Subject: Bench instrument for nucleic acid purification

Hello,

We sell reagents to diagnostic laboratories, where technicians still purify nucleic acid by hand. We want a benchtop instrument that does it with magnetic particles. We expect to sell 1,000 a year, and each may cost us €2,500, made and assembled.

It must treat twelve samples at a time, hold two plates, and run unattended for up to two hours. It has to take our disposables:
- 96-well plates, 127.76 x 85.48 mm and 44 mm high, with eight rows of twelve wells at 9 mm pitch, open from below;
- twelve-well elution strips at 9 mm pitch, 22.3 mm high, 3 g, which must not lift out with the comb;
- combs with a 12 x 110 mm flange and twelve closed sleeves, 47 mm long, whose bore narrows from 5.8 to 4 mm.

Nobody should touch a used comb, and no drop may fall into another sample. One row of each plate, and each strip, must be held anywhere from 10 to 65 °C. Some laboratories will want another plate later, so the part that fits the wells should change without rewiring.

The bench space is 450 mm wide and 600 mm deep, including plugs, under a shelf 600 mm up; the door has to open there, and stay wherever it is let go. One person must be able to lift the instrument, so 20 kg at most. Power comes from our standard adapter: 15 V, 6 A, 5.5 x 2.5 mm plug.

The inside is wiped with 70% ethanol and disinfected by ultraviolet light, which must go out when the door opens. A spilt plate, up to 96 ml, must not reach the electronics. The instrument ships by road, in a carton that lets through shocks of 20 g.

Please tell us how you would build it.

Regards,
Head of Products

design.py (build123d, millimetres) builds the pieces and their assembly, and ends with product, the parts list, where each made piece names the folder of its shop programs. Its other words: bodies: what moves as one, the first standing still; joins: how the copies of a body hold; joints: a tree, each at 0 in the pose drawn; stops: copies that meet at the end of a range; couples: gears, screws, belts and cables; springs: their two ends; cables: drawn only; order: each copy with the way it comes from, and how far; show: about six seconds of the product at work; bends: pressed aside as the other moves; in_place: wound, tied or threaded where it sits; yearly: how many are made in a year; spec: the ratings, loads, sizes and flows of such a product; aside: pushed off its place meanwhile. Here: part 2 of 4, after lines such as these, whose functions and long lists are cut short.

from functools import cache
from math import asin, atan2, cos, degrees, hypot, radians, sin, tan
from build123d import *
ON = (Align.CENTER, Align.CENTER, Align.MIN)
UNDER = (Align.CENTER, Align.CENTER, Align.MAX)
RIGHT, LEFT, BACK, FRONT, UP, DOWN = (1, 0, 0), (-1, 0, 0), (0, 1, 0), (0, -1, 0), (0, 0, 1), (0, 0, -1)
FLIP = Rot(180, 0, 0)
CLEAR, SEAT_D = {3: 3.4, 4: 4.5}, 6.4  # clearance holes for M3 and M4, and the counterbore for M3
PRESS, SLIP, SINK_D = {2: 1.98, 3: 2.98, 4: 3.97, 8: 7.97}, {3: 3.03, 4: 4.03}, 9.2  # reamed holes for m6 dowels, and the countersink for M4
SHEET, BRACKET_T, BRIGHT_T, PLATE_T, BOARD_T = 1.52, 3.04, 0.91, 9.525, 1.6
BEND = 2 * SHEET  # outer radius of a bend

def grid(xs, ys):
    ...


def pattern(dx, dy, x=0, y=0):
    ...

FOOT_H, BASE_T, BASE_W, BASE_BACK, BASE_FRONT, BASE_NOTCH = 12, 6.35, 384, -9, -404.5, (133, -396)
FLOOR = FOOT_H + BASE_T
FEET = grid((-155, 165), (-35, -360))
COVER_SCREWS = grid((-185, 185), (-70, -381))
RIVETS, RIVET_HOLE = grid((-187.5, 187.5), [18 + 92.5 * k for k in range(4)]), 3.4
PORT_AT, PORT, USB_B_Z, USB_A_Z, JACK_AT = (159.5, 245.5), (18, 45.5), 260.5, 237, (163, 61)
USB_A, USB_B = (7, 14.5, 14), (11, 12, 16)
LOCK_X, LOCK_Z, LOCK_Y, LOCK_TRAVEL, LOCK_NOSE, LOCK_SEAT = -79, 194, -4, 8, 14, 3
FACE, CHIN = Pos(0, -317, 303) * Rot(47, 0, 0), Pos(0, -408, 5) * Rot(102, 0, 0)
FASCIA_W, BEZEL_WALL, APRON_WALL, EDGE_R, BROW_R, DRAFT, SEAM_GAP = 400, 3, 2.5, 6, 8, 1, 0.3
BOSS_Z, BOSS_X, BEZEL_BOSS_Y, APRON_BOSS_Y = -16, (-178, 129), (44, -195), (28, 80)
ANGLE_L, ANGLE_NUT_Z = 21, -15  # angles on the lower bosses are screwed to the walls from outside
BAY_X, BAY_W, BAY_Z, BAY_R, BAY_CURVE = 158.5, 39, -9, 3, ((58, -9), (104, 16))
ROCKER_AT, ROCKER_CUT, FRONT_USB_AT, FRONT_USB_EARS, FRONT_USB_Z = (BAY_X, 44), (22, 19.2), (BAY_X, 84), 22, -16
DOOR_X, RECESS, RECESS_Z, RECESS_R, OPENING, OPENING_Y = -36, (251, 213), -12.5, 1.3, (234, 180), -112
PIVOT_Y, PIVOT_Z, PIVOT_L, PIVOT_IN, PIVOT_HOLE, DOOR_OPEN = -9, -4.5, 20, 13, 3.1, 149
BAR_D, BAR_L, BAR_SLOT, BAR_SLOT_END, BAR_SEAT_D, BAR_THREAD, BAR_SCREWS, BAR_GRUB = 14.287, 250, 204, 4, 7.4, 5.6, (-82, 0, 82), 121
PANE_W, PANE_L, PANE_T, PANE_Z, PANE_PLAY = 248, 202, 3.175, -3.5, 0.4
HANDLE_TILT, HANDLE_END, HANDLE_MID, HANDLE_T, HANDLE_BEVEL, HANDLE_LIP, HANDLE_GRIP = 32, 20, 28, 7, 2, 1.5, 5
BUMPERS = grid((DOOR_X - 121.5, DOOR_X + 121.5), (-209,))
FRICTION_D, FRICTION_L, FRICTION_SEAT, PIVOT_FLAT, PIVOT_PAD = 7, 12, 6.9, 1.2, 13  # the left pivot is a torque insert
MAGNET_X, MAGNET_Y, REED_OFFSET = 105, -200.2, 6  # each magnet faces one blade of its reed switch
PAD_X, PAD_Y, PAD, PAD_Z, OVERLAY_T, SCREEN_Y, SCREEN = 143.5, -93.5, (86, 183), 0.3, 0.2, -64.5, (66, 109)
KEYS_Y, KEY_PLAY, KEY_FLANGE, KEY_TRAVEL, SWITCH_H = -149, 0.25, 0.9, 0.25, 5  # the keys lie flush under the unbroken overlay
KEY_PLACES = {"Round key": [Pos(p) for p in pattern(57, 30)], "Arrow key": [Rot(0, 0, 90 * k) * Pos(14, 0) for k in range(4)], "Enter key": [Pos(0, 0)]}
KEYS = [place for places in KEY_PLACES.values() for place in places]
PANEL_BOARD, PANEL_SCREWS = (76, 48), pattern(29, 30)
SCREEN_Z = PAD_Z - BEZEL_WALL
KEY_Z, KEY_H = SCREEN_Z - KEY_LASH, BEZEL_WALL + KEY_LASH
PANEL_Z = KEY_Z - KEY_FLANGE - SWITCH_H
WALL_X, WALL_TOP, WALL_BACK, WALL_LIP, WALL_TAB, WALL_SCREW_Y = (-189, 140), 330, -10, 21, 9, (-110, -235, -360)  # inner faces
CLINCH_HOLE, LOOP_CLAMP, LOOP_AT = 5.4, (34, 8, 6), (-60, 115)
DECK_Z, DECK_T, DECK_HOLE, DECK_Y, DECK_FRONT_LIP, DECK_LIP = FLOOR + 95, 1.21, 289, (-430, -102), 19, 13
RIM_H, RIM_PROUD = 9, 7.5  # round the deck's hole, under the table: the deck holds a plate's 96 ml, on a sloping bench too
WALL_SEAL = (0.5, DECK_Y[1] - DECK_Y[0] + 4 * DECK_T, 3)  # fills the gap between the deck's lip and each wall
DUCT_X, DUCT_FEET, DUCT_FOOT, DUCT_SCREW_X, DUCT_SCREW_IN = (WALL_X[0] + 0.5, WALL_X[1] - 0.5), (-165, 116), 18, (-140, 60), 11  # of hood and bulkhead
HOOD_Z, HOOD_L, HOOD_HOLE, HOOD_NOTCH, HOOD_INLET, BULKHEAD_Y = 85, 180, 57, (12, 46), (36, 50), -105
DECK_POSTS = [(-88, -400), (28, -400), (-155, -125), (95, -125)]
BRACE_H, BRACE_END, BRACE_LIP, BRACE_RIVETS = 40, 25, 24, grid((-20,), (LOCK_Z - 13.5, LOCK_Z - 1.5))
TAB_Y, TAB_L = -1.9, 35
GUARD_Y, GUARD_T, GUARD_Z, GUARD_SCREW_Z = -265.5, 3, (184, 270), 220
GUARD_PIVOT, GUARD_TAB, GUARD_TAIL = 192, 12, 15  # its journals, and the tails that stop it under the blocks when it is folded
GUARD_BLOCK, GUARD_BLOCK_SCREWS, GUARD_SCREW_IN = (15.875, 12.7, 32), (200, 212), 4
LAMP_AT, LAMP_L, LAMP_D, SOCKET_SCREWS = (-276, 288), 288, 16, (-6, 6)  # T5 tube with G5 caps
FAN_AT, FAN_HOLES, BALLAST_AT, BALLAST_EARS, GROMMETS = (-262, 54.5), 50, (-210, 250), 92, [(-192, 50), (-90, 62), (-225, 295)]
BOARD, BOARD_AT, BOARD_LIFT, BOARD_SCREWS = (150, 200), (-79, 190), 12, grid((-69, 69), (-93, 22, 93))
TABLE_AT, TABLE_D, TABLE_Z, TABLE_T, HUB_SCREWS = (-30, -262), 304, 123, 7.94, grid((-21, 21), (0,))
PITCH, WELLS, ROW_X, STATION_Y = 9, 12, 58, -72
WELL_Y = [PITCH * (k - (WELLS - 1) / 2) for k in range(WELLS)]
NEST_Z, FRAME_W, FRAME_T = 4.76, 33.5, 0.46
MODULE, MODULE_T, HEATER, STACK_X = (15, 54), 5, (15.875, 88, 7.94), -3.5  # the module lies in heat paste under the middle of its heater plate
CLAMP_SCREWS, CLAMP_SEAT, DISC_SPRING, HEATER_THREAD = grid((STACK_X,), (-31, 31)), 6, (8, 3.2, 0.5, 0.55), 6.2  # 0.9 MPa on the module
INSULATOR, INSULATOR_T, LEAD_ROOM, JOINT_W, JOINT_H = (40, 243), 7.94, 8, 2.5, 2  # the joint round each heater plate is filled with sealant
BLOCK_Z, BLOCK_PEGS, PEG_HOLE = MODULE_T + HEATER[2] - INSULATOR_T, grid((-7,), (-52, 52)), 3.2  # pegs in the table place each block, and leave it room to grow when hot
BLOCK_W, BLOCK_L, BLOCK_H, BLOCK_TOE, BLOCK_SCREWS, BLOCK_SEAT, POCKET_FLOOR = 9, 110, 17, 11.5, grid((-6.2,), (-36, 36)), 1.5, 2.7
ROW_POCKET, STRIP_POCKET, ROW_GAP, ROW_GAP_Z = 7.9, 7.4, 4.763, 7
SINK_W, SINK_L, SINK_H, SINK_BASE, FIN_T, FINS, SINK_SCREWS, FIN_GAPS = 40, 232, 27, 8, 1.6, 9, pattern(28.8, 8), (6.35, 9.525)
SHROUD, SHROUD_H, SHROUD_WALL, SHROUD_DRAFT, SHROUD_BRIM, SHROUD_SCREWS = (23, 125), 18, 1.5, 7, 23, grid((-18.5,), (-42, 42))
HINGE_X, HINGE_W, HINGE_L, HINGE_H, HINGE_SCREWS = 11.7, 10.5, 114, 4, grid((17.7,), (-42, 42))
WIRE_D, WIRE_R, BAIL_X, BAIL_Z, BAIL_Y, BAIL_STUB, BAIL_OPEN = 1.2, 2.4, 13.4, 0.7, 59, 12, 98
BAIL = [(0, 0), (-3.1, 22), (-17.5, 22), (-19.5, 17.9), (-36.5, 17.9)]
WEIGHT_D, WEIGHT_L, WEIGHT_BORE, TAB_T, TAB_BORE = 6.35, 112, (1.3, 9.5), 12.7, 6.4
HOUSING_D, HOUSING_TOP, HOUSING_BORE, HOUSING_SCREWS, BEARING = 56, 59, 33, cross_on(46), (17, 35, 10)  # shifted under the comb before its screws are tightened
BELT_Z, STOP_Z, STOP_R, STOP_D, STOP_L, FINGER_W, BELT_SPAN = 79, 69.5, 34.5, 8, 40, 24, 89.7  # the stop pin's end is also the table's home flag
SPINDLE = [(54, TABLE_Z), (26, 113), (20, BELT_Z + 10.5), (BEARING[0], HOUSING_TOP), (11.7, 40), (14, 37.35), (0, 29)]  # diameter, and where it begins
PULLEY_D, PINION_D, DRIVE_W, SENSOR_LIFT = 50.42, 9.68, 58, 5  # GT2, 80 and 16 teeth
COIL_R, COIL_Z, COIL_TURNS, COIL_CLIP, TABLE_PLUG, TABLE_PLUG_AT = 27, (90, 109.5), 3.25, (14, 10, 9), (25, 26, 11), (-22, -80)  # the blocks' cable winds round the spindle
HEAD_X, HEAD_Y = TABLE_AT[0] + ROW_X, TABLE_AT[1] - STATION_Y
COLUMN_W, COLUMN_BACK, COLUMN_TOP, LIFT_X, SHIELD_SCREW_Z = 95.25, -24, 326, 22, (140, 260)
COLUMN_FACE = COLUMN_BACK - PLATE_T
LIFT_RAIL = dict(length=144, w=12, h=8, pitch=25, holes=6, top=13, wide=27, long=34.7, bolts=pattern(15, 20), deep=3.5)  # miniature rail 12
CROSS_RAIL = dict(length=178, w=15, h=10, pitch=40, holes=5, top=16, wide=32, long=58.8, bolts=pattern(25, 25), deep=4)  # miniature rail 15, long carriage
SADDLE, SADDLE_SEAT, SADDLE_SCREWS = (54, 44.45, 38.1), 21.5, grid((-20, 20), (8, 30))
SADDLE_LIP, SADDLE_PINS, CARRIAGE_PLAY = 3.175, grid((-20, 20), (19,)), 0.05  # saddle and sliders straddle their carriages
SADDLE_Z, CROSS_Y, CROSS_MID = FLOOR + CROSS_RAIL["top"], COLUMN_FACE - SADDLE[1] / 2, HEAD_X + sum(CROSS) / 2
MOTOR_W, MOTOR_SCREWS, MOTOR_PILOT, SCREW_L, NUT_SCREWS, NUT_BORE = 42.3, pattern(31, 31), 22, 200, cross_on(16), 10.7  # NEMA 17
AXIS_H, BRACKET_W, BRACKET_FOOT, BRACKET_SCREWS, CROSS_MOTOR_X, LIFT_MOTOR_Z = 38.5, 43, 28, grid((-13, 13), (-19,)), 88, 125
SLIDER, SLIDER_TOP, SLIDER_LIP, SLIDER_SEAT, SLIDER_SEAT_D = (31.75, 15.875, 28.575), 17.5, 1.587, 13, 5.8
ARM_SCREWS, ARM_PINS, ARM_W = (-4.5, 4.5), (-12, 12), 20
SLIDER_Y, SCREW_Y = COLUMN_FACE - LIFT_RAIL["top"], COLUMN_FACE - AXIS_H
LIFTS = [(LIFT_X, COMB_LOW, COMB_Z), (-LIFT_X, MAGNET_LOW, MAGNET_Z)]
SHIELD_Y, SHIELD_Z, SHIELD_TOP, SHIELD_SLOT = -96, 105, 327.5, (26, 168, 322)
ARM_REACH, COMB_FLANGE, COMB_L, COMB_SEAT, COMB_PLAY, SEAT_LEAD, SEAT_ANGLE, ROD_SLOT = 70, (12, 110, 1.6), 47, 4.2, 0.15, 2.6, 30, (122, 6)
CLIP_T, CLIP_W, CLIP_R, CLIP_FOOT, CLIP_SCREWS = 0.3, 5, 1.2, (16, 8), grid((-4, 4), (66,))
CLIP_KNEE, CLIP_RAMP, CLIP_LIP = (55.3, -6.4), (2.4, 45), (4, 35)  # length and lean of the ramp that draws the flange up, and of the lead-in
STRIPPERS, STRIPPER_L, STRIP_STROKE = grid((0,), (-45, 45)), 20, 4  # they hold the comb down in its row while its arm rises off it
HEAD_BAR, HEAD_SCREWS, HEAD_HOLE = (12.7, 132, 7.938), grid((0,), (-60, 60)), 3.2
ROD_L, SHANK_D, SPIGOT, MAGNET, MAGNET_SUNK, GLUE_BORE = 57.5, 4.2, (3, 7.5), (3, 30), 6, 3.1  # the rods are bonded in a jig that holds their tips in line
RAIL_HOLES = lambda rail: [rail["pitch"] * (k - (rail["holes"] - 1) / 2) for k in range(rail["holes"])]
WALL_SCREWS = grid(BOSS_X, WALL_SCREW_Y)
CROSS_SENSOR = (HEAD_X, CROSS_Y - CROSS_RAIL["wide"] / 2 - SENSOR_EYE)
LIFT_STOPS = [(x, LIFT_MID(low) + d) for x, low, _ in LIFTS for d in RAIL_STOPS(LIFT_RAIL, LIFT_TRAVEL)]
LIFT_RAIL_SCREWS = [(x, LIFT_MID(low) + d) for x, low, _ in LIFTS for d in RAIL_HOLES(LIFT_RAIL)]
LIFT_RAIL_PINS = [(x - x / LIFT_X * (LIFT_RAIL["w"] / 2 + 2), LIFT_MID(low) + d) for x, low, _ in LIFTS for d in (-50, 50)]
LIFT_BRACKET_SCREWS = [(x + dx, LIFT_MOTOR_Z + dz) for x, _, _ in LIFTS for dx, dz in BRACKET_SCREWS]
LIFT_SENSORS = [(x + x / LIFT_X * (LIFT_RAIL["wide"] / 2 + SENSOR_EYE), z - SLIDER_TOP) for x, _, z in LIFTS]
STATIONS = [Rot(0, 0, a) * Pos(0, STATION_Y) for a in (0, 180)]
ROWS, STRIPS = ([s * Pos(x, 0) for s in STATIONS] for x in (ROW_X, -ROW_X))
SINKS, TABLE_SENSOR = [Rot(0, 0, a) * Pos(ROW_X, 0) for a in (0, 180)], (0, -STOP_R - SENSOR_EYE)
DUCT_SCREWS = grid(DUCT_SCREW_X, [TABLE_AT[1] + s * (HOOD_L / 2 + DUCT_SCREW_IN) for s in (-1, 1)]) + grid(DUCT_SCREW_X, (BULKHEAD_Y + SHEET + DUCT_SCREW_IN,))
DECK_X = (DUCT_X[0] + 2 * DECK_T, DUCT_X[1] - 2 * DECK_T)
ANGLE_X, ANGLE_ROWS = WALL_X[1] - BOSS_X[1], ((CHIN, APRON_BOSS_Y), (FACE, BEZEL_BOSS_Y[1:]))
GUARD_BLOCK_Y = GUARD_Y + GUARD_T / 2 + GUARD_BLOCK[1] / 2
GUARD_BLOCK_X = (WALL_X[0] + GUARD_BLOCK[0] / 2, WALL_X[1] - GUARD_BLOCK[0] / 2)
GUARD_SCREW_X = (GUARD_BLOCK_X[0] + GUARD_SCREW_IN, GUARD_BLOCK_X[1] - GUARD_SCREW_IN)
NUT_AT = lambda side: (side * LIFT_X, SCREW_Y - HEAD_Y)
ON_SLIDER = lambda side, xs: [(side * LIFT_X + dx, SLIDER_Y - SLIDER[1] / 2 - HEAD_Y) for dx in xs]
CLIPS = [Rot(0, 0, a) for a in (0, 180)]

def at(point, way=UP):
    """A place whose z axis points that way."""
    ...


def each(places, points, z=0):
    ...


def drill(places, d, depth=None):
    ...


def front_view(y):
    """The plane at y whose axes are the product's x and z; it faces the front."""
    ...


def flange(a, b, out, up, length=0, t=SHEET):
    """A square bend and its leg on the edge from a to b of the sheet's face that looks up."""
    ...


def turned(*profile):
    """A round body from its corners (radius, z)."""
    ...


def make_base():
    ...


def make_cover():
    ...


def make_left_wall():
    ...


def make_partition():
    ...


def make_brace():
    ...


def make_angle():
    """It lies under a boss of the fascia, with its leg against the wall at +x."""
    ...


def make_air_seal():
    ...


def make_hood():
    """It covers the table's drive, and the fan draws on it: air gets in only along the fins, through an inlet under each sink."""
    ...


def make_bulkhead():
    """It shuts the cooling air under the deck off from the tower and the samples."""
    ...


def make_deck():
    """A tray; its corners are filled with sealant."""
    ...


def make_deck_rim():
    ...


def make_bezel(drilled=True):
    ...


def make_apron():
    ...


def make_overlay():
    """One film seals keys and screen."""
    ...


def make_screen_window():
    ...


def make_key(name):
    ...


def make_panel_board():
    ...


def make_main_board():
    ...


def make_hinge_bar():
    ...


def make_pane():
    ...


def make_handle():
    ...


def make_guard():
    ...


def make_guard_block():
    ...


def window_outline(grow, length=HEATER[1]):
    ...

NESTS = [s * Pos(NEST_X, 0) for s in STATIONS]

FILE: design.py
BLOCK_SECTION = [(BLOCK_W / 2, 0), (BLOCK_W / 2, BLOCK_H), (-BLOCK_W / 2, BLOCK_H), (-BLOCK_W / 2, 4.5), (-BLOCK_TOE, 1.5), (-BLOCK_TOE, 0)]


def make_block(pocket):
    cone = pocket / 2 / tan(radians(59))
    with BuildPart() as block:
        with BuildSketch(Plane.XZ):
            Polygon(*BLOCK_SECTION, align=None)
        extrude(amount=BLOCK_L / 2, both=True)
        with Locations(grid((0,), WELL_Y)):
            add(turned((0, POCKET_FLOOR), (pocket / 2, POCKET_FLOOR + cone), (pocket / 2, BLOCK_H), (0, BLOCK_H)), mode=Mode.SUBTRACT)
        with Locations([(*p, BLOCK_H) for p in BLOCK_SCREWS]):
            CounterBoreHole(CLEAR[3] / 2, SEAT_D / 2, BLOCK_H - BLOCK_SEAT)
        drill(BLOCK_PEGS, PEG_HOLE)
    return block.part


def make_row_block():
    with BuildPart() as block:
        add(make_block(ROW_POCKET))
        with Locations([(0, y, ROW_GAP_Z) for y in WELL_Y]):
            Box(2 * BLOCK_W, ROW_GAP, BLOCK_H, align=ON, mode=Mode.SUBTRACT)
    return block.part


def make_strip_block():
    return make_block(STRIP_POCKET)


SINK_SEATS = list(zip((each([Pos()], SINK_SCREWS), each(STATIONS, CLAMP_SCREWS)), FIN_GAPS, (SINK_BASE, CLAMP_SEAT)))


def sink_section():
    with BuildSketch() as section:
        Rectangle(SINK_W, SINK_BASE, align=(Align.CENTER, Align.MAX))
        with GridLocations((SINK_W - FIN_T) / (FINS - 1), 0, FINS, 1):
            Rectangle(FIN_T, SINK_H, align=(Align.CENTER, Align.MAX))
    return section.sketch


def make_sink():
    with BuildPart() as sink:
        with BuildSketch(Plane.XZ):
            add(sink_section())
        extrude(amount=SINK_L / 2, both=True)
        for places, d, seat in SINK_SEATS:
            with Locations([p * Pos(0, 0, -SINK_H) * FLIP for p in places]):
                CounterBoreHole(CLEAR[3] / 2, d / 2, SINK_H - seat)
    return sink.part


def shroud_hump(inset=0):
    with BuildPart() as hump:
        with BuildSketch():
            RectangleRounded(SHROUD[0] - 2 * inset, SHROUD[1] - 2 * inset, 5.5 - inset)
        extrude(amount=SHROUD_H - inset, taper=SHROUD_DRAFT)
        fillet(hump.edges().group_by(Axis.Z)[-1], 1.6 - inset / 2)
    return hump.part


def make_shroud():
    with BuildPart() as shroud:
        with BuildSketch() as brim:
            with Locations((SHROUD[0] / 2 + 0.1, 0)):
                Rectangle(SHROUD[0] / 2 + 0.1 + SHROUD_BRIM, SHROUD[1] + 3, align=(Align.MAX, Align.CENTER))
            fillet(brim.vertices().group_by(Axis.X)[0], 22)
            fillet(brim.vertices().group_by(Axis.X)[-1], 7)
        extrude(amount=SHROUD_WALL)
        add(shroud_hump())
        add(shroud_hump(SHROUD_WALL), mode=Mode.SUBTRACT)
        with BuildSketch(Plane.XY.offset(SHROUD_H)):
            RectangleRounded(8.4, PITCH * WELLS + 1, 1)
        extrude(amount=-SHROUD_WALL, mode=Mode.SUBTRACT)
        drill(SHROUD_SCREWS, CLEAR[3])
    return shroud.part


def hinge_section():
    with BuildSketch() as section:
        with Locations((HINGE_X, 0)):
            Rectangle(HINGE_W, HINGE_H, align=Align.MIN)
        with Locations((BAIL_X, 0)):
            Rectangle(2 * BAIL_Z, 2 * BAIL_Z, align=(Align.CENTER, Align.MIN), mode=Mode.SUBTRACT)
        with Locations((HINGE_X + HINGE_W - 1.2, 0)):
            Rectangle(5.5, 1.2, align=(Align.MAX, Align.MIN), mode=Mode.SUBTRACT)
    return section.sketch


def make_hinge_strip():
    with BuildPart() as strip:
        with BuildSketch(Plane.XZ):
            add(hinge_section())
        extrude(amount=HINGE_L / 2, both=True)
        drill(HINGE_SCREWS, CLEAR[3])
    return strip.part


def bail_path(end):
    """The corners of the wire at the front (-1) or back (1) end of a bail, from its pivot to the weight."""
    y, inner = end * BAIL_Y, end * (BAIL_Y - BAIL_STUB)
    return [(0, inner, 0), *((x, y, z) for x, z in BAIL), (BAIL[-1][0], inner, BAIL[-1][1])]


def make_bail_wire(end):
    with BuildPart() as wire:
        with BuildLine() as path:
            FilletPolyline(*bail_path(end), radius=WIRE_R)
        with BuildSketch(at(bail_path(end)[0], BACK)):
            Circle(WIRE_D / 2)
        sweep(path=path.wire())
    return wire.part


def make_weight():
    with BuildPart() as weight:
        Cylinder(WEIGHT_D / 2, WEIGHT_L)
        drill([at((0, 0, s * WEIGHT_L / 2), (0, 0, s)) for s in (-1, 1)], *WEIGHT_BORE)
    return weight.part


def tab_outline():
    with BuildSketch() as outline:
        Circle(4.5)
        with Locations((-5, 0)):
            SlotOverall(12, 5.5)
        fillet(outline.vertices().filter_by(lambda v: -4 < v.X < -3), 1.7)
    return outline.sketch


def make_bail_tab():
    with BuildPart() as tab:
        extrude(tab_outline(), amount=TAB_T, dir=UP)
        drill([(0, 0)], TAB_BORE)
    return tab.part


def spindle_profile():
    steps = [(d / 2, z - TABLE_Z) for (d, top), (_, foot) in zip(SPINDLE, SPINDLE[1:]) for z in (top, foot)]
    return [(0, 0), *steps, (0, steps[-1][1])]


def make_spindle():
    with BuildPart() as spindle:
        add(turned(*spindle_profile()))
        drill(HUB_SCREWS, 4, SPINDLE[0][1] - SPINDLE[1][1])
        drill([at((0, 0, STOP_Z - TABLE_Z), FRONT)], PRESS[STOP_D])
    return spindle.part


HOUSING_H = HOUSING_TOP - FLOOR
HOUSING = [(HOUSING_BORE / 2, 0), (HOUSING_D / 2, 0), (HOUSING_D / 2, HOUSING_H), (BEARING[1] / 2, HOUSING_H), (BEARING[1] / 2, HOUSING_H - 2 * BEARING[2]), (HOUSING_BORE / 2, HOUSING_H - 2 * BEARING[2])]


def make_housing():
    with BuildPart() as housing:
        add(turned(*HOUSING))
        drill([(*p, z) for p in HOUSING_SCREWS for z in (0, HOUSING_H)], 4, 10)
    return housing.part


def make_drive_plate():
    with BuildPart() as plate:
        with BuildSketch() as outline:
            with Locations((HOUSING_D / 2, 0)):
                RectangleRounded(HOUSING_D / 2 + BELT_SPAN + 26, DRIVE_W, 5, align=(Align.MAX, Align.CENTER))
            with Locations((0, TABLE_SENSOR[1] - 7)):
                RectangleRounded(20, 30, 5, align=(Align.CENTER, Align.MIN))
            with Locations((-BELT_SPAN, 0)):  # the motor slides to tighten the belt
                SlotCenterToCenter(3, MOTOR_PILOT + 0.4, mode=Mode.SUBTRACT)
                with Locations(MOTOR_SCREWS):
                    SlotCenterToCenter(3, CLEAR[3], mode=Mode.SUBTRACT)
        extrude(amount=BRACKET_T)
        add(flange((HOUSING_D / 2, -FINGER_W / 2, BRACKET_T), (HOUSING_D / 2, FINGER_W / 2, BRACKET_T), RIGHT, UP, STOP_Z + 7 - HOUSING_TOP - BRACKET_T, BRACKET_T))
        drill([(0, 0)], 31)
        drill(HOUSING_SCREWS, CLEAR[4])
        drill([TABLE_SENSOR], 3)
    return plate.part


# ---- Tower

def make_column():
    with BuildPart() as column:
        with Locations((0, SADDLE_Z)):
            Box(COLUMN_W, COLUMN_TOP - SADDLE_Z, PLATE_T, align=(Align.CENTER, Align.MIN, Align.MAX))
        drill(LIFT_RAIL_SCREWS + LIFT_SENSORS, 3)
        drill(LIFT_BRACKET_SCREWS, 4)
        drill(LIFT_STOPS + LIFT_RAIL_PINS + [(x, SADDLE_Z + z) for x, z in SADDLE_PINS], PRESS[4])
        drill([(x, SADDLE_Z + z) for x, z in SADDLE_SCREWS], CLEAR[4])
        drill([(0, LOCK_Z)], 6)
        drill([at((s * COLUMN_W / 2, z, -PLATE_T / 2), (s, 0, 0)) for s in (-1, 1) for z in SHIELD_SCREW_Z], 3, 7)
    return column.part


def make_saddle():
    w, d, h = SADDLE
    nut = at((w / 2, 0, AXIS_H - CROSS_RAIL["top"]), RIGHT)
    with BuildPart() as saddle:
        with Locations((0, 0, h)):
            Box(w, d, h + SADDLE_LIP, align=UNDER)
        Box(w, CROSS_RAIL["wide"] + CARRIAGE_PLAY, SADDLE_LIP, align=UNDER, mode=Mode.SUBTRACT)
        with Locations([(*p, h) for p in CROSS_RAIL["bolts"]]):
            CounterBoreHole(CLEAR[3] / 2, SEAT_D / 2, h - SADDLE_SEAT)
        drill([nut], NUT_BORE)
        drill(each([nut], NUT_SCREWS), 3, 8)
        drill([at((x, d / 2, z), BACK) for x, z in SADDLE_SCREWS], 4, 9)
        drill([at((x, d / 2, z), BACK) for x, z in SADDLE_PINS], SLIP[4], 8)
    return saddle.part


def make_motor_bracket():
    """The motor's face lies on z = 0 and its axis on z; the foot stands on y = -AXIS_H."""
    heel = 2 * BRACKET_T - AXIS_H
    with BuildPart() as bracket:
        with BuildSketch() as outline:
            with Locations((0, heel)):
                Rectangle(BRACKET_W, MOTOR_W / 2 - heel, align=(Align.CENTER, Align.MIN))
            fillet(outline.vertices().group_by(Axis.Y)[-1], 3)
        extrude(amount=BRACKET_T)
        add(flange((-BRACKET_W / 2, heel, 0), (BRACKET_W / 2, heel, 0), FRONT, DOWN, BRACKET_FOOT, BRACKET_T))
        drill([(0, 0)], MOTOR_PILOT + 0.2)
        drill(MOTOR_SCREWS, CLEAR[3])
        drill([at((x, -AXIS_H, z), FRONT) for x, z in BRACKET_SCREWS], CLEAR[4], BRACKET_T)
    return bracket.part


def make_slider():
    """It lies on its carriage, z = 0; the arm stands on its +y face."""
    w, d, h = SLIDER
    with BuildPart() as slider:
        with Locations((0, SLIDER_TOP - h / 2, d)):
            Box(w, h, d + SLIDER_LIP, align=UNDER)
        Box(LIFT_RAIL["wide"] + CARRIAGE_PLAY, 2 * h, SLIDER_LIP, align=UNDER, mode=Mode.SUBTRACT)
        with Locations([(x, y, d) for y, x in LIFT_RAIL["bolts"]]):
            CounterBoreHole(CLEAR[3] / 2, SLIDER_SEAT_D / 2, d - SLIDER_SEAT)
        drill([at((x, SLIDER_TOP, d / 2), BACK) for x in ARM_SCREWS], 4, 9)
        drill([at((x, SLIDER_TOP, d / 2), BACK) for x in ARM_PINS], PRESS[3], 6)
    return slider.part


def arm_blank(side):
    root, inner, outer, w = SLIDER_Y - 0.5 - HEAD_Y, LIFT_X - SLIDER[0] / 2, LIFT_X + SLIDER[0] / 2, ARM_W / 2
    nut = NUT_AT(side)[1]
    corners = [(inner, root), (inner, nut + 8), (-w, nut - 14), (-w, -ARM_REACH), (w, -ARM_REACH), (w, nut - 19), (outer, nut - 8), (outer, root)]
    with BuildPart() as blank:
        with BuildSketch() as outline:
            Polygon(*[(side * x, y) for x, y in corners[::side]], align=None)
            fillet(outline.vertices().filter_by(lambda v: root - 1 > v.Y > 0), 6)
            fillet(outline.vertices().filter_by(lambda v: v.Y > root - 1 or v.Y < 0), 2)
        extrude(amount=PLATE_T, dir=UP)
    return blank.part


def arm(side):
    with BuildPart() as body:
        add(arm_blank(side))
        drill([NUT_AT(side)], NUT_BORE)
        drill(each([Pos(NUT_AT(side))], NUT_SCREWS), 3)
        drill(ON_SLIDER(side, ARM_SCREWS), CLEAR[4])
        drill(ON_SLIDER(side, ARM_PINS), SLIP[3])
    return body.part


def comb_seat():
    with BuildSketch() as seat:
        RectangleRounded(COMB_FLANGE[0] + 2 * COMB_PLAY, COMB_FLANGE[1] + 2 * COMB_PLAY, 2.5)
    return seat.sketch


def rod_slot():
    with BuildSketch() as slot:
        SlotOverall(*ROD_SLOT, rotation=90)
    return slot.sketch


def make_comb_arm():
    """It comes down on a comb that stands in the plate; the seat's mouth centres the flange."""
    with BuildPart() as holder:
        add(arm(1))
        extrude(comb_seat(), amount=COMB_SEAT, dir=UP, mode=Mode.SUBTRACT)
        extrude(Pos(0, 0, SEAT_LEAD) * comb_seat(), amount=SEAT_LEAD, dir=DOWN, taper=-SEAT_ANGLE, mode=Mode.SUBTRACT)
        extrude(rod_slot(), amount=PLATE_T, dir=UP, mode=Mode.SUBTRACT)
        drill(each(CLIPS, CLIP_SCREWS), 3)
    return holder.part


def make_magnet_arm():
    with BuildPart() as holder:
        add(arm(-1))
        drill(HEAD_SCREWS, HEAD_HOLE)
    return holder.part


def clip_corners():
    """The middle of the leaf: along the arm's top, down through the slot, in under the flange's end and out again."""
    knee = Vector(0, *CLIP_KNEE)
    nose = knee + Vector(0, 0, -CLIP_RAMP[0]).rotate(Axis.X, -CLIP_RAMP[1])
    tip = nose + Vector(0, 0, -CLIP_LIP[0]).rotate(Axis.X, CLIP_LIP[1])
    return [Vector(0, CLIP_SCREWS[0][1] - CLIP_FOOT[1] / 2, CLIP_T / 2), Vector(0, knee.Y, CLIP_T / 2), knee, nose, tip]


def clip_blank(tongue=0):
    with BuildPart() as blank:
        with BuildSketch(), Locations((0, CLIP_SCREWS[0][1])):
            RectangleRounded(*CLIP_FOOT, 2)
            if tongue:
                Rectangle(CLIP_W, CLIP_FOOT[1] / 2 + tongue, align=(Align.CENTER, Align.MAX))
        extrude(amount=CLIP_T)
        drill(CLIP_SCREWS, 3.2)
    return blank.part


def make_comb_clip():
    """The pair takes a comb at 13 N and lets it go at 18 N; drawn free, 0.4 into the flange."""
    with BuildPart() as clip:
        with BuildLine() as path:
            FilletPolyline(*clip_corners(), radius=CLIP_R + CLIP_T / 2)
        with BuildSketch(front_view(clip_corners()[0].Y)), Locations((0, CLIP_T / 2)):
            Rectangle(CLIP_W, CLIP_T)
        sweep(path=path.wire())
        add(clip_blank())
    return clip.part


def make_head_bar():
    with BuildPart() as bar:
        Box(*HEAD_BAR, align=UNDER)
        drill(grid((0,), WELL_Y), GLUE_BORE)
        drill(HEAD_SCREWS, 3)
        drill(STRIPPERS, PRESS[3])
    return bar.part


SHANK_L = ROD_L - MAGNET[1] + MAGNET_SUNK
SHANK = [(0, SPIGOT[1]), (SPIGOT[0] / 2, SPIGOT[1]), (SPIGOT[0] / 2, 0), (SHANK_D / 2, 0), (SHANK_D / 2, -SHANK_L), (GLUE_BORE / 2, -SHANK_L), (GLUE_BORE / 2, MAGNET_SUNK - SHANK_L), (0, MAGNET_SUNK - SHANK_L)]


def make_shank():
    return turned(*SHANK)


def make_shield():
    w, face = COLUMN_W / 2 - BRIGHT_T, SHIELD_Y + BRIGHT_T
    with BuildPart() as shield:
        with BuildSketch(front_view(face)):
            with Locations((0, SHIELD_Z)):
                Rectangle(2 * w, SHIELD_TOP - SHIELD_Z, align=(Align.CENTER, Align.MIN))
            with Locations((0, SHIELD_SLOT[1])):
                RectangleRounded(SHIELD_SLOT[0], SHIELD_SLOT[2] - SHIELD_SLOT[1], 2, align=(Align.CENTER, Align.MIN), mode=Mode.SUBTRACT)
        extrude(amount=BRIGHT_T)
        for s in (-1, 1):
            add(flange((s * w, face, SHIELD_Z), (s * w, face, SHIELD_TOP), (s, 0, 0), BACK, COLUMN_BACK - face, BRIGHT_T))
        drill([at((0, COLUMN_BACK - PLATE_T / 2, z), RIGHT) for z in SHIELD_SCREW_Z], CLEAR[3])
    return shield.part


# ---- Bought parts

def tube(d, bore, length):
    return turned((bore / 2, 0), (d / 2, 0), (d / 2, length), (bore / 2, length))


def block(*size, align=ON):
    with BuildPart() as body:
        Box(*size, align=align)
    return body.part


@cache
def screw(kind, d, length):
    """ISO 4762, ISO 7380, ISO 10642, ISO 4026, tapping and thumb screws; the head bears on z = 0."""
    r, k = {"cap": (0.75 * d + 0.5, d), "button": (0.95 * d, 0.55 * d), "sunk": (1.12 * d, 0), "grub": (d / 2, 0), "tapping": (0.95 * d, 0.8 * d), "thumb": (2 * d, 2.5 * d)}[kind]
    head = {"cap": [(r, 0), (r, 0.9 * k), (0.9 * r, k)], "button": [(r, 0), (r, 0.15 * k), (0.85 * r, 0.55 * k), (0.5 * r, k)], "sunk": [(r, 0)], "grub": [],
            "tapping": [(r, 0), (r, 0.55 * k), (0.7 * r, k)], "thumb": [(d, 0), (d, k - 2.5), (r, k - 2.5), (r, k)]}[kind]
    with BuildPart() as body:
        add(turned((0, -length), (0.38 * d, -length), (d / 2, 0.12 * d - length), (d / 2, d / 2 - r if kind == "sunk" else 0), *head, (0, k)))
        if kind != "thumb":
            with BuildSketch(Plane.XY.offset(k)):
                RegularPolygon({"cap": 0.4, "grub": 0.25}.get(kind, 0.32) * d, 6, major_radius=False)
            extrude(amount=-0.4 * d, mode=Mode.SUBTRACT)
    return body.part


def nut(d, flats, h):
    with BuildPart() as body:
        with BuildSketch():
            RegularPolygon(flats / 2, 6, major_radius=False)
            Circle(d / 2, mode=Mode.SUBTRACT)
        extrude(amount=h)
        add(turned((0, 0), (0.48 * flats, 0), (flats, 0.3 * flats), (flats, h), (0, h)) if h > 0.3 * flats else block(2 * flats, 2 * flats, h), mode=Mode.INTERSECT)
    return body.part


def pin(d, length):
    return turned((0, 0), (0.4 * d, 0), (d / 2, 0.1 * d), (d / 2, length - 0.1 * d), (0.4 * d, length), (0, length))


def make_rivet():
    return turned((1, 1.3), (2.2, 1.1), (3.35, 0.45), (3.35, 0), (1.6, 0), (1.6, -BEND), (2.2, -BEND), (2.2, -BEND - 1.5), (1.6, -6), (1, -6))


def make_clinch_nut():
    return turned((2, -0.9), (CLINCH_HOLE / 2, -0.9), (CLINCH_HOLE / 2, 0), (3.95, 0), (3.95, 2), (2, 2))


def make_cable_clamp():
    with BuildPart() as clamp:
        Box(*LOOP_CLAMP, align=ON)
        with Locations((0, 0, LOOP_CLAMP[2] / 2)):
            Box(LOOP_CLAMP[0] - 8, LOOP_CLAMP[1], 3.6, mode=Mode.SUBTRACT)
    return clamp.part


def make_foot():
    return turned((2.15, 0), (10, 0), (8.5, -FOOT_H), (4.5, -FOOT_H), (4.5, -3.4), (2.15, -3.4))


def make_stud():
    return turned((0, 0), (2, 0), (2, 9.5), (1.55, 10), (0, 10))


def make_coil_clip():
    with BuildPart() as clip:
        Box(*COIL_CLIP, align=UNDER)
        drill([at((0, 0, -COIL_CLIP[2] / 2), FRONT)], 6)
    return clip.part


def make_heater_seal():
    with BuildPart() as seal:
        with BuildSketch():
            add(window_outline(JOINT_W))
            with Locations((STACK_X, 0)):
                Rectangle(*HEATER[:2], mode=Mode.SUBTRACT)
        extrude(amount=-JOINT_H)
    return seal.part


def make_disc_spring():
    d, bore, t, h = DISC_SPRING
    return turned((bore / 2, h - t), (d / 2, 0), (d / 2, t), (bore / 2, h))


def make_friction_hinge():
    with BuildPart() as body:
        Cylinder(FRICTION_D / 2, FRICTION_L, align=ON)
        drill([(0, 0)], 3.04, PIVOT_L - PIVOT_IN + 1)
    return body.part


def make_friction_shaft():
    """It lies along the door's axis, with a flat for the set screw."""
    with BuildPart() as shaft:
        add(at((0, 0, 0), LEFT) * pin(3, PIVOT_L))
        with Locations((0, 0, -PIVOT_FLAT)):
            Box(2 * PIVOT_IN - 2, 3, 1, align=UNDER, mode=Mode.SUBTRACT)
    return shaft.part


def make_e_clip():
    with BuildPart() as clip:
        add(tube(11, 5, 0.7))
        Box(11, 4.1, 2, align=(Align.MIN, Align.CENTER, Align.CENTER), mode=Mode.SUBTRACT)
    return clip.part


def make_grommet():
    return turned((7, -2), (12, -2), (12, 0), (10, 0), (10, SHEET), (12, SHEET), (12, SHEET + 2), (7, SHEET + 2))


def make_motor(length, shaft):
    with BuildPart() as motor:
        Box(MOTOR_W, MOTOR_W, length, align=UNDER)
        chamfer(motor.edges().filter_by(Axis.Z), 4.5)
        Cylinder(MOTOR_PILOT / 2, 2, align=ON)
        drill([(0, 0)], shaft + 0.2, 7)
        drill(MOTOR_SCREWS, 3, 4.5)
    return motor.part


def make_motor_shaft():
    with BuildPart() as shaft:
        with Locations((0, 0, -6.8)):
            add(pin(5, 30.8))
        with Locations((0, 2, 6)):
            Box(5, 2, 20, align=(Align.CENTER, Align.MIN, Align.MIN), mode=Mode.SUBTRACT)
    return shaft.part


def make_lead_screw():
    return turned((0, -6.8), (4, -6.8), (4, SCREW_L - 0.8), (3.2, SCREW_L), (0, SCREW_L))


def make_lead_nut():
    with BuildPart() as body:
        add(turned((4.05, -10), (5.1, -10), (5.1, 0), (11, 0), (11, 3.5), (5.1, 3.5), (5.1, 5), (4.05, 5)))
        drill(NUT_SCREWS, 3.5)
    return body.part


def rail_bar(rail, length, play):
    with BuildPart() as bar:
        Box(length, rail["w"] + 2 * play, rail["h"] + play, align=ON)
        with Locations([(0, s * rail["w"] / 2, 0.63 * rail["h"]) for s in (-1, 1)]):  # ball tracks
            Box(length, 2 - 2 * play, 0.25 * rail["h"] - 2 * play, mode=Mode.SUBTRACT)
    return bar.part


def make_rail(rail):
    with BuildPart() as body:
        add(rail_bar(rail, rail["length"], 0))
        with Locations([(x, 0, rail["h"]) for x in RAIL_HOLES(rail)]):
            CounterBoreHole(3.5 / 2, 3, 4.5)
    return body.part


def make_carriage(rail):
    with BuildPart() as body:
        with Locations((0, 0, rail["top"])):
            Box(rail["long"], rail["wide"], 0.76 * rail["top"], align=UNDER)
        add(rail_bar(rail, rail["long"], 0.03), mode=Mode.SUBTRACT)
        drill([(*p, rail["top"]) for p in rail["bolts"]], 3, rail["deep"])
    return body.part


def make_pulley(d, bore, hub, grub):
    r, rim = d / 2, max(d / 2 + 1.6, hub / 2)
    with BuildPart() as pulley:
        add(turned((bore / 2, 0), (hub / 2, 0), (hub / 2, 6), (rim + 0.1, 6), (rim + 0.1, 7), (r, 7), (r, 14), (rim, 14), (rim, 15), (bore / 2, 15)))
        drill([at((0, hub / 2, 3), BACK)], grub, hub / 2)
    return pulley.part


def make_belt():
    lean = asin((PULLEY_D - PINION_D) / 2 / BELT_SPAN)
    with BuildPart() as belt:
        with BuildSketch():
            for grow, mode in ((0.8, Mode.ADD), (0, Mode.SUBTRACT)):
                a, b = PULLEY_D / 2 + grow, PINION_D / 2 + grow
                big, small = (-a * sin(lean), a * cos(lean)), (-BELT_SPAN - b * sin(lean), b * cos(lean))
                with BuildLine():
                    Line(big, small)
                    ThreePointArc(small, (-BELT_SPAN - b, 0), (small[0], -small[1]))
                    Line((small[0], -small[1]), (big[0], -big[1]))
                    ThreePointArc((big[0], -big[1]), (a, 0), big)
                make_face(mode=mode)
        extrude(amount=3, both=True)
    return belt.part


def make_sensor():
    with BuildPart() as sensor:
        Box(18, 8, 6, align=ON)
        drill([(0, 0)], 3.2)
    return sensor.part


def make_fan():
    with BuildPart() as fan:
        with BuildSketch():
            RectangleRounded(60, 60, 4)
            Circle(28.5, mode=Mode.SUBTRACT)
        extrude(amount=25)
        Cylinder(12, 2.5, align=ON)
        with PolarLocations(0, 2, 45, 180):
            Box(60, 3, 2.5, align=ON)
        drill(pattern(FAN_HOLES, FAN_HOLES), 4.2)
    return fan.part


def make_fan_rotor():
    with BuildPart() as rotor:
        with Locations((0, 0, 2.6)):
            Cylinder(12, 20, align=ON)
        with Locations((0, 0, 13)), PolarLocations(19, 7):
            Box(16, 12, 1, rotation=(40, 0, 0))
    return rotor.part


def make_ballast():
    with BuildPart() as ballast:
        Box(80, 30, 20, align=ON)
        Box(BALLAST_EARS + 10, 14, SHEET, align=ON)
        drill(grid((-BALLAST_EARS / 2, BALLAST_EARS / 2), (0,)), RIVET_HOLE)
    return ballast.part


SOCKET_L = (WALL_X[1] - WALL_X[0] - LAMP_L) / 2


def make_lamp():
    with BuildPart() as lamp:
        Cylinder(LAMP_D / 2, LAMP_L, rotation=(0, 90, 0))
        with Locations(grid((0,), (-2.38, 2.38))):
            Cylinder(1.2, LAMP_L + 14, rotation=(0, 90, 0))
    return lamp.part


def make_lamp_socket():
    with BuildPart() as socket:
        Box(SOCKET_L, 20, 20, align=(Align.MIN, Align.CENTER, Align.CENTER))
        with Locations((SOCKET_L, 0, 1.2)):
            Box(15, 7.16, 2.4, align=UNDER, mode=Mode.SUBTRACT)
            Box(15, 6.5, 12, align=UNDER, mode=Mode.SUBTRACT)  # the pins snap past this neck
        drill([at((0, d, 3), LEFT) for d in SOCKET_SCREWS], 3, 6)
    return socket.part


def make_rocker_housing():
    with BuildPart() as housing:
        Box(24, 21, 2, align=ON)
        Box(ROCKER_CUT[0] - 0.2, ROCKER_CUT[1] - 0.2, 12.5, align=UNDER)
        with Locations((0, 0, -APRON_WALL)):  # barbs
            Box(8, ROCKER_CUT[1] + 1, 2, align=UNDER)
        with Locations([(*p, -12.5) for p in pattern(11, 7)]):
            Box(4.8, 0.8, 7.5, align=UNDER)
        with Locations((0, 0, -4)):
            Box(19, 16, 6, align=ON, mode=Mode.SUBTRACT)
    return housing.part

def make_rocker():
    with BuildPart() as rocker:
        with BuildSketch(Plane.YZ):
            Polygon((-7, 0), (0, -2), (7, -1), (7, 1.6), (0, 2), (-7, 4.2), align=None)
        extrude(amount=9.4, both=True)
    return rocker.part


def make_jack():
    return turned((0, -14), (6, -14), (6, 0), (6.9, 0), (6.9, 2), (3.15, 2), (3.15, -8), (1.2, -8), (1.2, 0), (0, 0))


def make_usb(w, h, length, ears=0):
    """A USB socket whose mouth is on z = 0."""
    with BuildPart() as socket:
        Box(w, h, length, align=UNDER)
        Box(w - 1.6, h - 1.6, 9, align=UNDER, mode=Mode.SUBTRACT)
        with Locations((0, 0, -1)):
            Box(w - 5.2, h - 4, 8, align=UNDER)
        if ears:
            with Locations((0, 0, -10)):
                Box(ears + 6, 7, 2, align=UNDER)
            drill(grid((-ears / 2, ears / 2), (0,)), 2.6)
    return socket.part


def make_key_switch():
    with BuildPart() as switch:
        Box(6, 6, 3.5, align=ON)
        drill([(0, 0, 3.5)], 3.6, 1 + KEY_TRAVEL)
    return switch.part


def make_plate():
    """SBS plate with 96 deep wells; row A lies at +x."""
    wells = grid([PITCH * (k - 3.5) for k in range(8)], WELL_Y)
    with BuildPart() as plate:
        with BuildSketch():
            RectangleRounded(85.48, 127.76, 2.5)
        extrude(amount=2.41)
        with BuildSketch():
            RectangleRounded(82.6, 124.6, 1.5)
        extrude(amount=44)
        Box(82.4, 124.4, 1.6, align=ON, mode=Mode.SUBTRACT)
        Box(81, 123, 19, align=ON, mode=Mode.SUBTRACT)
        with Locations(wells):
            add(turned((0, 3), (3.8, 5.3), (3.8, 19), (0, 19)))
            add(turned((0, 3.7), (3.2, 5.6), (3.2, 19), (4.1, 21), (4.1, 44), (0, 44)), mode=Mode.SUBTRACT)
    return plate.part


def make_strip():
    top = TABLE_T - BLOCK_Z + BAIL_Z + BAIL[1][1] - WIRE_D / 2
    with BuildPart() as strip:
        with Locations((0, 0, top)):
            Box(8.2, PITCH * WELLS, 1, align=UNDER)
            Box(3.2, 2 * BAIL_Y + 4, 1, align=UNDER)
        with Locations(grid((0,), WELL_Y)):
            add(turned((0, POCKET_FLOOR), (3.6, POCKET_FLOOR + 3.6 / tan(radians(59))), (3.6, top), (0, top)))
            add(turned((0, POCKET_FLOOR + 0.6), (3.1, POCKET_FLOOR + 2.5), (3.1, top), (0, top)), mode=Mode.SUBTRACT)
    return strip.part


def make_comb():
    with BuildPart() as comb:
        with BuildSketch():
            RectangleRounded(*COMB_FLANGE[:2], 2.5)
        extrude(amount=-COMB_FLANGE[2])
        with Locations(grid((0,), WELL_Y)):
            add(turned((0, -COMB_L), (2.5, 1.2 - COMB_L), (3.4, 0), (0, 0)))
            add(turned((0, 0.5 - COMB_L), (2, 1.4 - COMB_L), (2.9, 0), (0, 0)), mode=Mode.SUBTRACT)
    return comb.part


# ---- Where the groups stand

DOOR = FACE * Pos(DOOR_X, PIVOT_Y, PIVOT_Z)
KEYPAD = FACE * Pos(PAD_X, KEYS_Y)
TABLE = Pos(*TABLE_AT, TABLE_Z)
DRIVE = Pos(*TABLE_AT, HOUSING_TOP)
PINION, PULLEY = Pos(TABLE_AT[0] - BELT_SPAN, TABLE_AT[1], BELT_Z - 10.5), Pos(*TABLE_AT, BELT_Z + 10.5) * Rot(0, 180, 0)
STACKS = [TABLE * p for p in ROWS + STRIPS]
COOLERS = [TABLE * p * Pos(0, 0, -INSULATOR_T) for p in SINKS]
DISCS = [p * FLIP for p in each(STACKS, CLAMP_SCREWS, -INSULATOR_T - CLAMP_SEAT)]
COIL_CLIPS = [Pos(TABLE_AT[0], TABLE_AT[1] + 62, HOOD_Z), TABLE * Pos(-COIL_R, -52)]
ANGLES = [frame * Pos(x, y, BOSS_Z) * Rot(0, 0, a) for frame, ys in ANGLE_ROWS for x, a in zip(BOSS_X, (180, 0)) for y in ys]
DECK_CORNERS = [Pos(x, y, DECK_Z) * Rot(0, 0, a) for (x, y), a in zip(grid(DECK_X, DECK_Y), (180, 90, 270, 0))]
REEDS = [FACE * Pos(DOOR_X + s * (MAGNET_X - REED_OFFSET), PIVOT_Y + MAGNET_Y, RECESS_Z - BEZEL_WALL) for s in (1, -1)]
HOLDERS = [TABLE * p * Pos(0, 0, TABLE_T) for p in STRIPS]
BAILS = [p * Pos(BAIL_X, 0, BAIL_Z) for p in HOLDERS]
WEIGHTS = [p * Pos(BAIL[-1][0], 0, BAIL[-1][1]) * Rot(90, 0, 0) for p in BAILS]
COLUMN = Pos(HEAD_X, COLUMN_FACE) * Rot(90, 0, 0)
SADDLE_AT = Pos(HEAD_X, CROSS_Y, SADDLE_Z)
CROSS_MOTOR = Pos(CROSS_MOTOR_X, CROSS_Y, FLOOR + AXIS_H) * Rot(90, -90, 0)
LIFT_MOTORS = [Pos(HEAD_X + x, SCREW_Y, LIFT_MOTOR_Z) * Rot(0, 0, 180) for x, _, _ in LIFTS]
MOTORS = [CROSS_MOTOR, *LIFT_MOTORS]
CARRIAGES = [COLUMN * Pos(x, z - SLIDER_TOP) for x, _, z in LIFTS]
COMB_ARM, MAGNET_ARM = ARMS = [Pos(HEAD_X, HEAD_Y, z) for _, _, z in LIFTS]
NUTS = [SADDLE_AT * at((SADDLE[0] / 2, 0, AXIS_H - CROSS_RAIL["top"]), RIGHT), *(a * Pos(*NUT_AT(s), PLATE_T) for a, s in zip(ARMS, (1, -1)))]
SENSORS = [Pos(*CROSS_SENSOR, FLOOR), DRIVE * Pos(*TABLE_SENSOR, BRACKET_T + SENSOR_LIFT), *(COLUMN * Pos(p) * Rot(0, 0, 90) for p in LIFT_SENSORS)]
LOCK = Pos(LOCK_X, LOCK_Y, LOCK_Z) * Rot(-90, 0, 0)
BAY = Plane.YZ.offset(WALL_X[1]).location  # the partition's inner face, with the product's y and z as its axes
MAIN_BOARD = BAY * Pos(*BOARD_AT, BOARD_LIFT)
FAN = BAY * Pos(*FAN_AT, SHEET)
SOCKETS = [Pos(x, *LAMP_AT) * Rot(0, 0, a) for x, a in zip(WALL_X, (0, 180))]
WALL_FACES = [(WALL_X[0] - SHEET, LEFT), (WALL_X[1] + SHEET, RIGHT)]
GUARD_SCREWS = [at((x, GUARD_Y - GUARD_T / 2, GUARD_SCREW_Z), FRONT) for x in GUARD_SCREW_X]
ROCKER = CHIN * Pos(*ROCKER_AT, BAY_Z)
FRONT_USB = CHIN * Pos(*FRONT_USB_AT, FRONT_USB_Z)
JACK = at((JACK_AT[0], TAB_Y, JACK_AT[1]), BACK)
PLATE, STRIP = TABLE * NESTS[1] * Pos(0, 0, NEST_Z), STACKS[3] * Pos(0, 0, BLOCK_Z)


def all_at(places, part):
    return [place * part for place in places]


if __name__ == "__main__":
    assembly = Compound(children=[
        Pos(0, 0, FOOT_H) * make_base(),  # Base-1
        *all_at(each([Pos()], FEET, FOOT_H), make_foot()),  # Foot
        *all_at([at((*p, FOOT_H - 3.4), DOWN) for p in FEET], screw("button", 4, 8)),  # Foot screw
        Pos() * make_cover(),  # Cover-1
        *all_at([at((x, 0, z), BACK) for x, z in RIVETS], make_rivet()),  # Cover rivet
        *all_at([at((*p, FOOT_H - SHEET), DOWN) for p in COVER_SCREWS], screw("button", 4, 8)),  # Cover screw
        Pos() * make_left_wall(),  # Left wall-1
        Pos() * make_partition(),  # Partition-1
        *all_at(each([Pos()], WALL_SCREWS, FLOOR + SHEET), make_clinch_nut()),  # Wall nut
        *all_at([at((*p, FOOT_H + 0.12), DOWN) for p in WALL_SCREWS], screw("sunk", 4, 10)),  # Wall screw
        Pos(0, LOCK_Y, LOCK_Z) * make_brace(),  # Brace-1
        *all_at([at((x, *p), way) for x, way in WALL_FACES for p in BRACE_RIVETS], make_rivet()),  # Brace rivet
        Pos() * make_hood(),  # Hood-1
        Pos() * make_bulkhead(),  # Bulkhead-1
        *all_at(each([Pos()], DUCT_SCREWS, FLOOR + SHEET), screw("button", 4, 8)),  # Duct screw
        Pos(WALL_X[1] + SHEET, 0) * make_air_seal(),  # Air seal-1
        *all_at(each([Pos()], DECK_POSTS, FLOOR), nut(4, 7, DECK_Z - FLOOR)),  # Deck post
        Pos(0, 0, DECK_Z) * make_deck(),  # Deck-1
        Pos(*TABLE_AT, DECK_Z + DECK_T + RIM_PROUD - RIM_H) * make_deck_rim(),  # Deck rim-1
        *all_at(DECK_CORNERS, block(2 * DECK_T, 2 * DECK_T, DECK_T + DECK_LIP, align=Align.MIN)),  # Corner seal
        *all_at([Pos(x, sum(DECK_Y) / 2, DECK_Z + DECK_T + DECK_LIP) for x in (WALL_X[0], DUCT_X[1])], block(*WALL_SEAL, align=(Align.MIN, Align.CENTER, Align.MAX))),  # Wall seal
        *all_at([at((*p, DECK_Z + DECK_T), DOWN) for p in DECK_POSTS], make_stud()),  # Deck stud
        *all_at([at((*p, FOOT_H), DOWN) for p in DECK_POSTS], screw("cap", 4, 14)),  # Deck screw
        FACE * make_bezel(),  # Bezel-1
        *all_at([p * FLIP for p in each([FACE], grid(BOSS_X, BEZEL_BOSS_Y), BOSS_Z - SHEET)], screw("tapping", 3.5, 9.5)),  # Bezel screw
        CHIN * make_apron(),  # Apron-1
        *all_at([p * FLIP for p in each([CHIN], grid(BOSS_X, APRON_BOSS_Y), BOSS_Z - SHEET)], screw("tapping", 3.5, 9.5)),  # Apron screw
        *all_at(ANGLES, make_angle()),  # Fascia angle
        *all_at([p * at((ANGLE_X - SHEET, 0, ANGLE_NUT_Z), LEFT) for p in ANGLES], make_clinch_nut()),  # Angle nut
        *all_at([p * at((ANGLE_X + SHEET, 0, ANGLE_NUT_Z), RIGHT) for p in ANGLES], screw("button", 4, 8)),  # Angle screw
        ROCKER * make_rocker_housing(),  # Power switch-1
        ROCKER * Pos(0, 0, 1) * make_rocker(),  # Power rocker-1
        FRONT_USB * Pos(0, 0, 10) * make_usb(*USB_A[:2], 20, FRONT_USB_EARS),  # Front USB socket-1
        *all_at([FRONT_USB * Pos(s * FRONT_USB_EARS / 2, 0, -2) * FLIP for s in (-1, 1)], screw("tapping", 2.2, 6.5)),  # USB screw
        FACE * Pos(0, 0, PAD_Z) * make_overlay(),  # Keypad overlay-1
        FACE * Pos(PAD_X, SCREEN_Y, SCREEN_Z) * block(75.8, 120.7, 4, align=UNDER),  # Display-1
        FACE * Pos(PAD_X, SCREEN_Y, SCREEN_Z) * make_screen_window(),  # Screen window-1
        *all_at([KEYPAD * p * Pos(0, 0, KEY_Z) for p in KEY_PLACES["Round key"]], make_key("Round key")),  # Round key
        *all_at([KEYPAD * p * Pos(0, 0, KEY_Z) for p in KEY_PLACES["Arrow key"]], make_key("Arrow key")),  # Arrow key
        KEYPAD * Pos(0, 0, KEY_Z) * make_key("Enter key"),  # Enter key-1
        KEYPAD * Pos(0, 0, PANEL_Z - BOARD_T) * make_panel_board(),  # Panel board-1
        *all_at([KEYPAD * Pos(p.position) * Pos(0, 0, PANEL_Z) for p in KEYS], make_key_switch()),  # Key switch
        *all_at([KEYPAD * p * Pos(0, 0, PANEL_Z + 2.5) for p in KEYS], pin(3.5, SWITCH_H - 2.5)),  # Key plunger
        *all_at([p * FLIP for p in each([KEYPAD], PANEL_SCREWS, PANEL_Z - BOARD_T)], screw("tapping", 2.2, 6.5)),  # Panel screw
        DOOR * make_hinge_bar(),  # Hinge bar-1
        DOOR * Pos(0, 0, PANE_Z) * make_pane(),  # Pane-1
        *all_at([DOOR * at((x, 0, PANE_Z), DOWN) for x in BAR_SCREWS], tube(7, 3.2, 0.5)),  # Pane washer
        *all_at([DOOR * at((x, 0, PANE_Z - 0.5), DOWN) for x in BAR_SCREWS], screw("button", 3, 8)),  # Pane screw
        DOOR * Pos(0, -PANE_L, PANE_Z + PANE_T) * Rot(-HANDLE_TILT, 0, 0) * make_handle(),  # Handle-1
        DOOR * at((-BAR_L / 2 - 0.3, 0, 0), LEFT) * make_friction_hinge(),  # Friction hinge-1
        DOOR * Pos(PIVOT_IN - BAR_L / 2, 0) * make_friction_shaft(),  # Friction shaft-1
        DOOR * at((BAR_L / 2 - PIVOT_IN, 0, 0), RIGHT) * pin(3, PIVOT_L),  # Pivot pin-1
        *all_at([DOOR * at((s * BAR_GRUB, 0, -5 - r), DOWN) for s, r in ((-1, PIVOT_FLAT), (1, 1.5))], screw("grub", 3, 5)),  # Pivot set screw
        *all_at([DOOR * at((s * MAGNET_X, MAGNET_Y, PANE_Z - HANDLE_LIP), DOWN) for s in (1, -1)], pin(4, 2)),  # Door magnet
        *all_at(REEDS, block(20, 5, 4, align=UNDER)),  # Door switch
        *all_at([p * FLIP for p in each([FACE], BUMPERS, RECESS_Z)], turned((0, 0), (2, 0), (1.7, -3), (0, -3))),  # Bumper
        Pos(0, GUARD_Y + GUARD_T / 2, GUARD_PIVOT) * Rot(90, 0, 0) * make_guard(),  # Guard-1
        *all_at([Pos(x, GUARD_BLOCK_Y, GUARD_PIVOT + GUARD_T / 2) * Rot(0, 0, a) for x, a in zip(GUARD_BLOCK_X, (0, 180))], make_guard_block()),  # Guard block
        *all_at([at((x, GUARD_BLOCK_Y, z), way) for x, way in WALL_FACES for z in GUARD_BLOCK_SCREWS], screw("button", 3, 10)),  # Guard block screw
        *all_at(GUARD_SCREWS, screw("thumb", 3, 10)),  # Guard thumb screw
        *all_at(SOCKETS, make_lamp_socket()),  # Lamp socket
        *all_at([at((x, LAMP_AT[0] + d, LAMP_AT[1] + 3), way) for x, way in WALL_FACES for d in SOCKET_SCREWS], screw("button", 3, 6)),  # Socket screw
        Pos(sum(WALL_X) / 2, *LAMP_AT) * make_lamp(),  # UV lamp-1
        BAY * Pos(*BALLAST_AT, SHEET) * make_ballast(),  # Ballast-1
        *all_at([BAY * Pos(BALLAST_AT[0] + s * BALLAST_EARS / 2, BALLAST_AT[1], BEND) for s in (-1, 1)], make_rivet()),  # Ballast rivet
        FAN * make_fan(),  # Fan-1
        FAN * make_fan_rotor(),  # Fan rotor-1
        *all_at([p * FLIP for p in each([FAN], pattern(FAN_HOLES, FAN_HOLES), -SHEET)], screw("tapping", 4.8, 9.5)),  # Fan screw
        *all_at(each([BAY], GROMMETS), make_grommet()),  # Grommet
        *all_at(each([MAIN_BOARD], BOARD_SCREWS, -BOARD_LIFT), tube(4.2, 3, BOARD_LIFT)),  # Standoff
        MAIN_BOARD * make_main_board(),  # Main board-1
        *all_at(each([MAIN_BOARD], BOARD_SCREWS, BOARD_T), screw("button", 3, 6)),  # Board screw
        Pos(WALL_X[1] + BOARD_LIFT + BOARD_T + USB_B[0] / 2, TAB_Y, USB_B_Z) * Rot(-90, 0, 0) * make_usb(*USB_B),  # USB B socket-1
        Pos(WALL_X[1] + BOARD_LIFT + BOARD_T + USB_A[0] / 2, TAB_Y, USB_A_Z) * Rot(-90, 0, 0) * make_usb(*USB_A),  # USB A socket-1
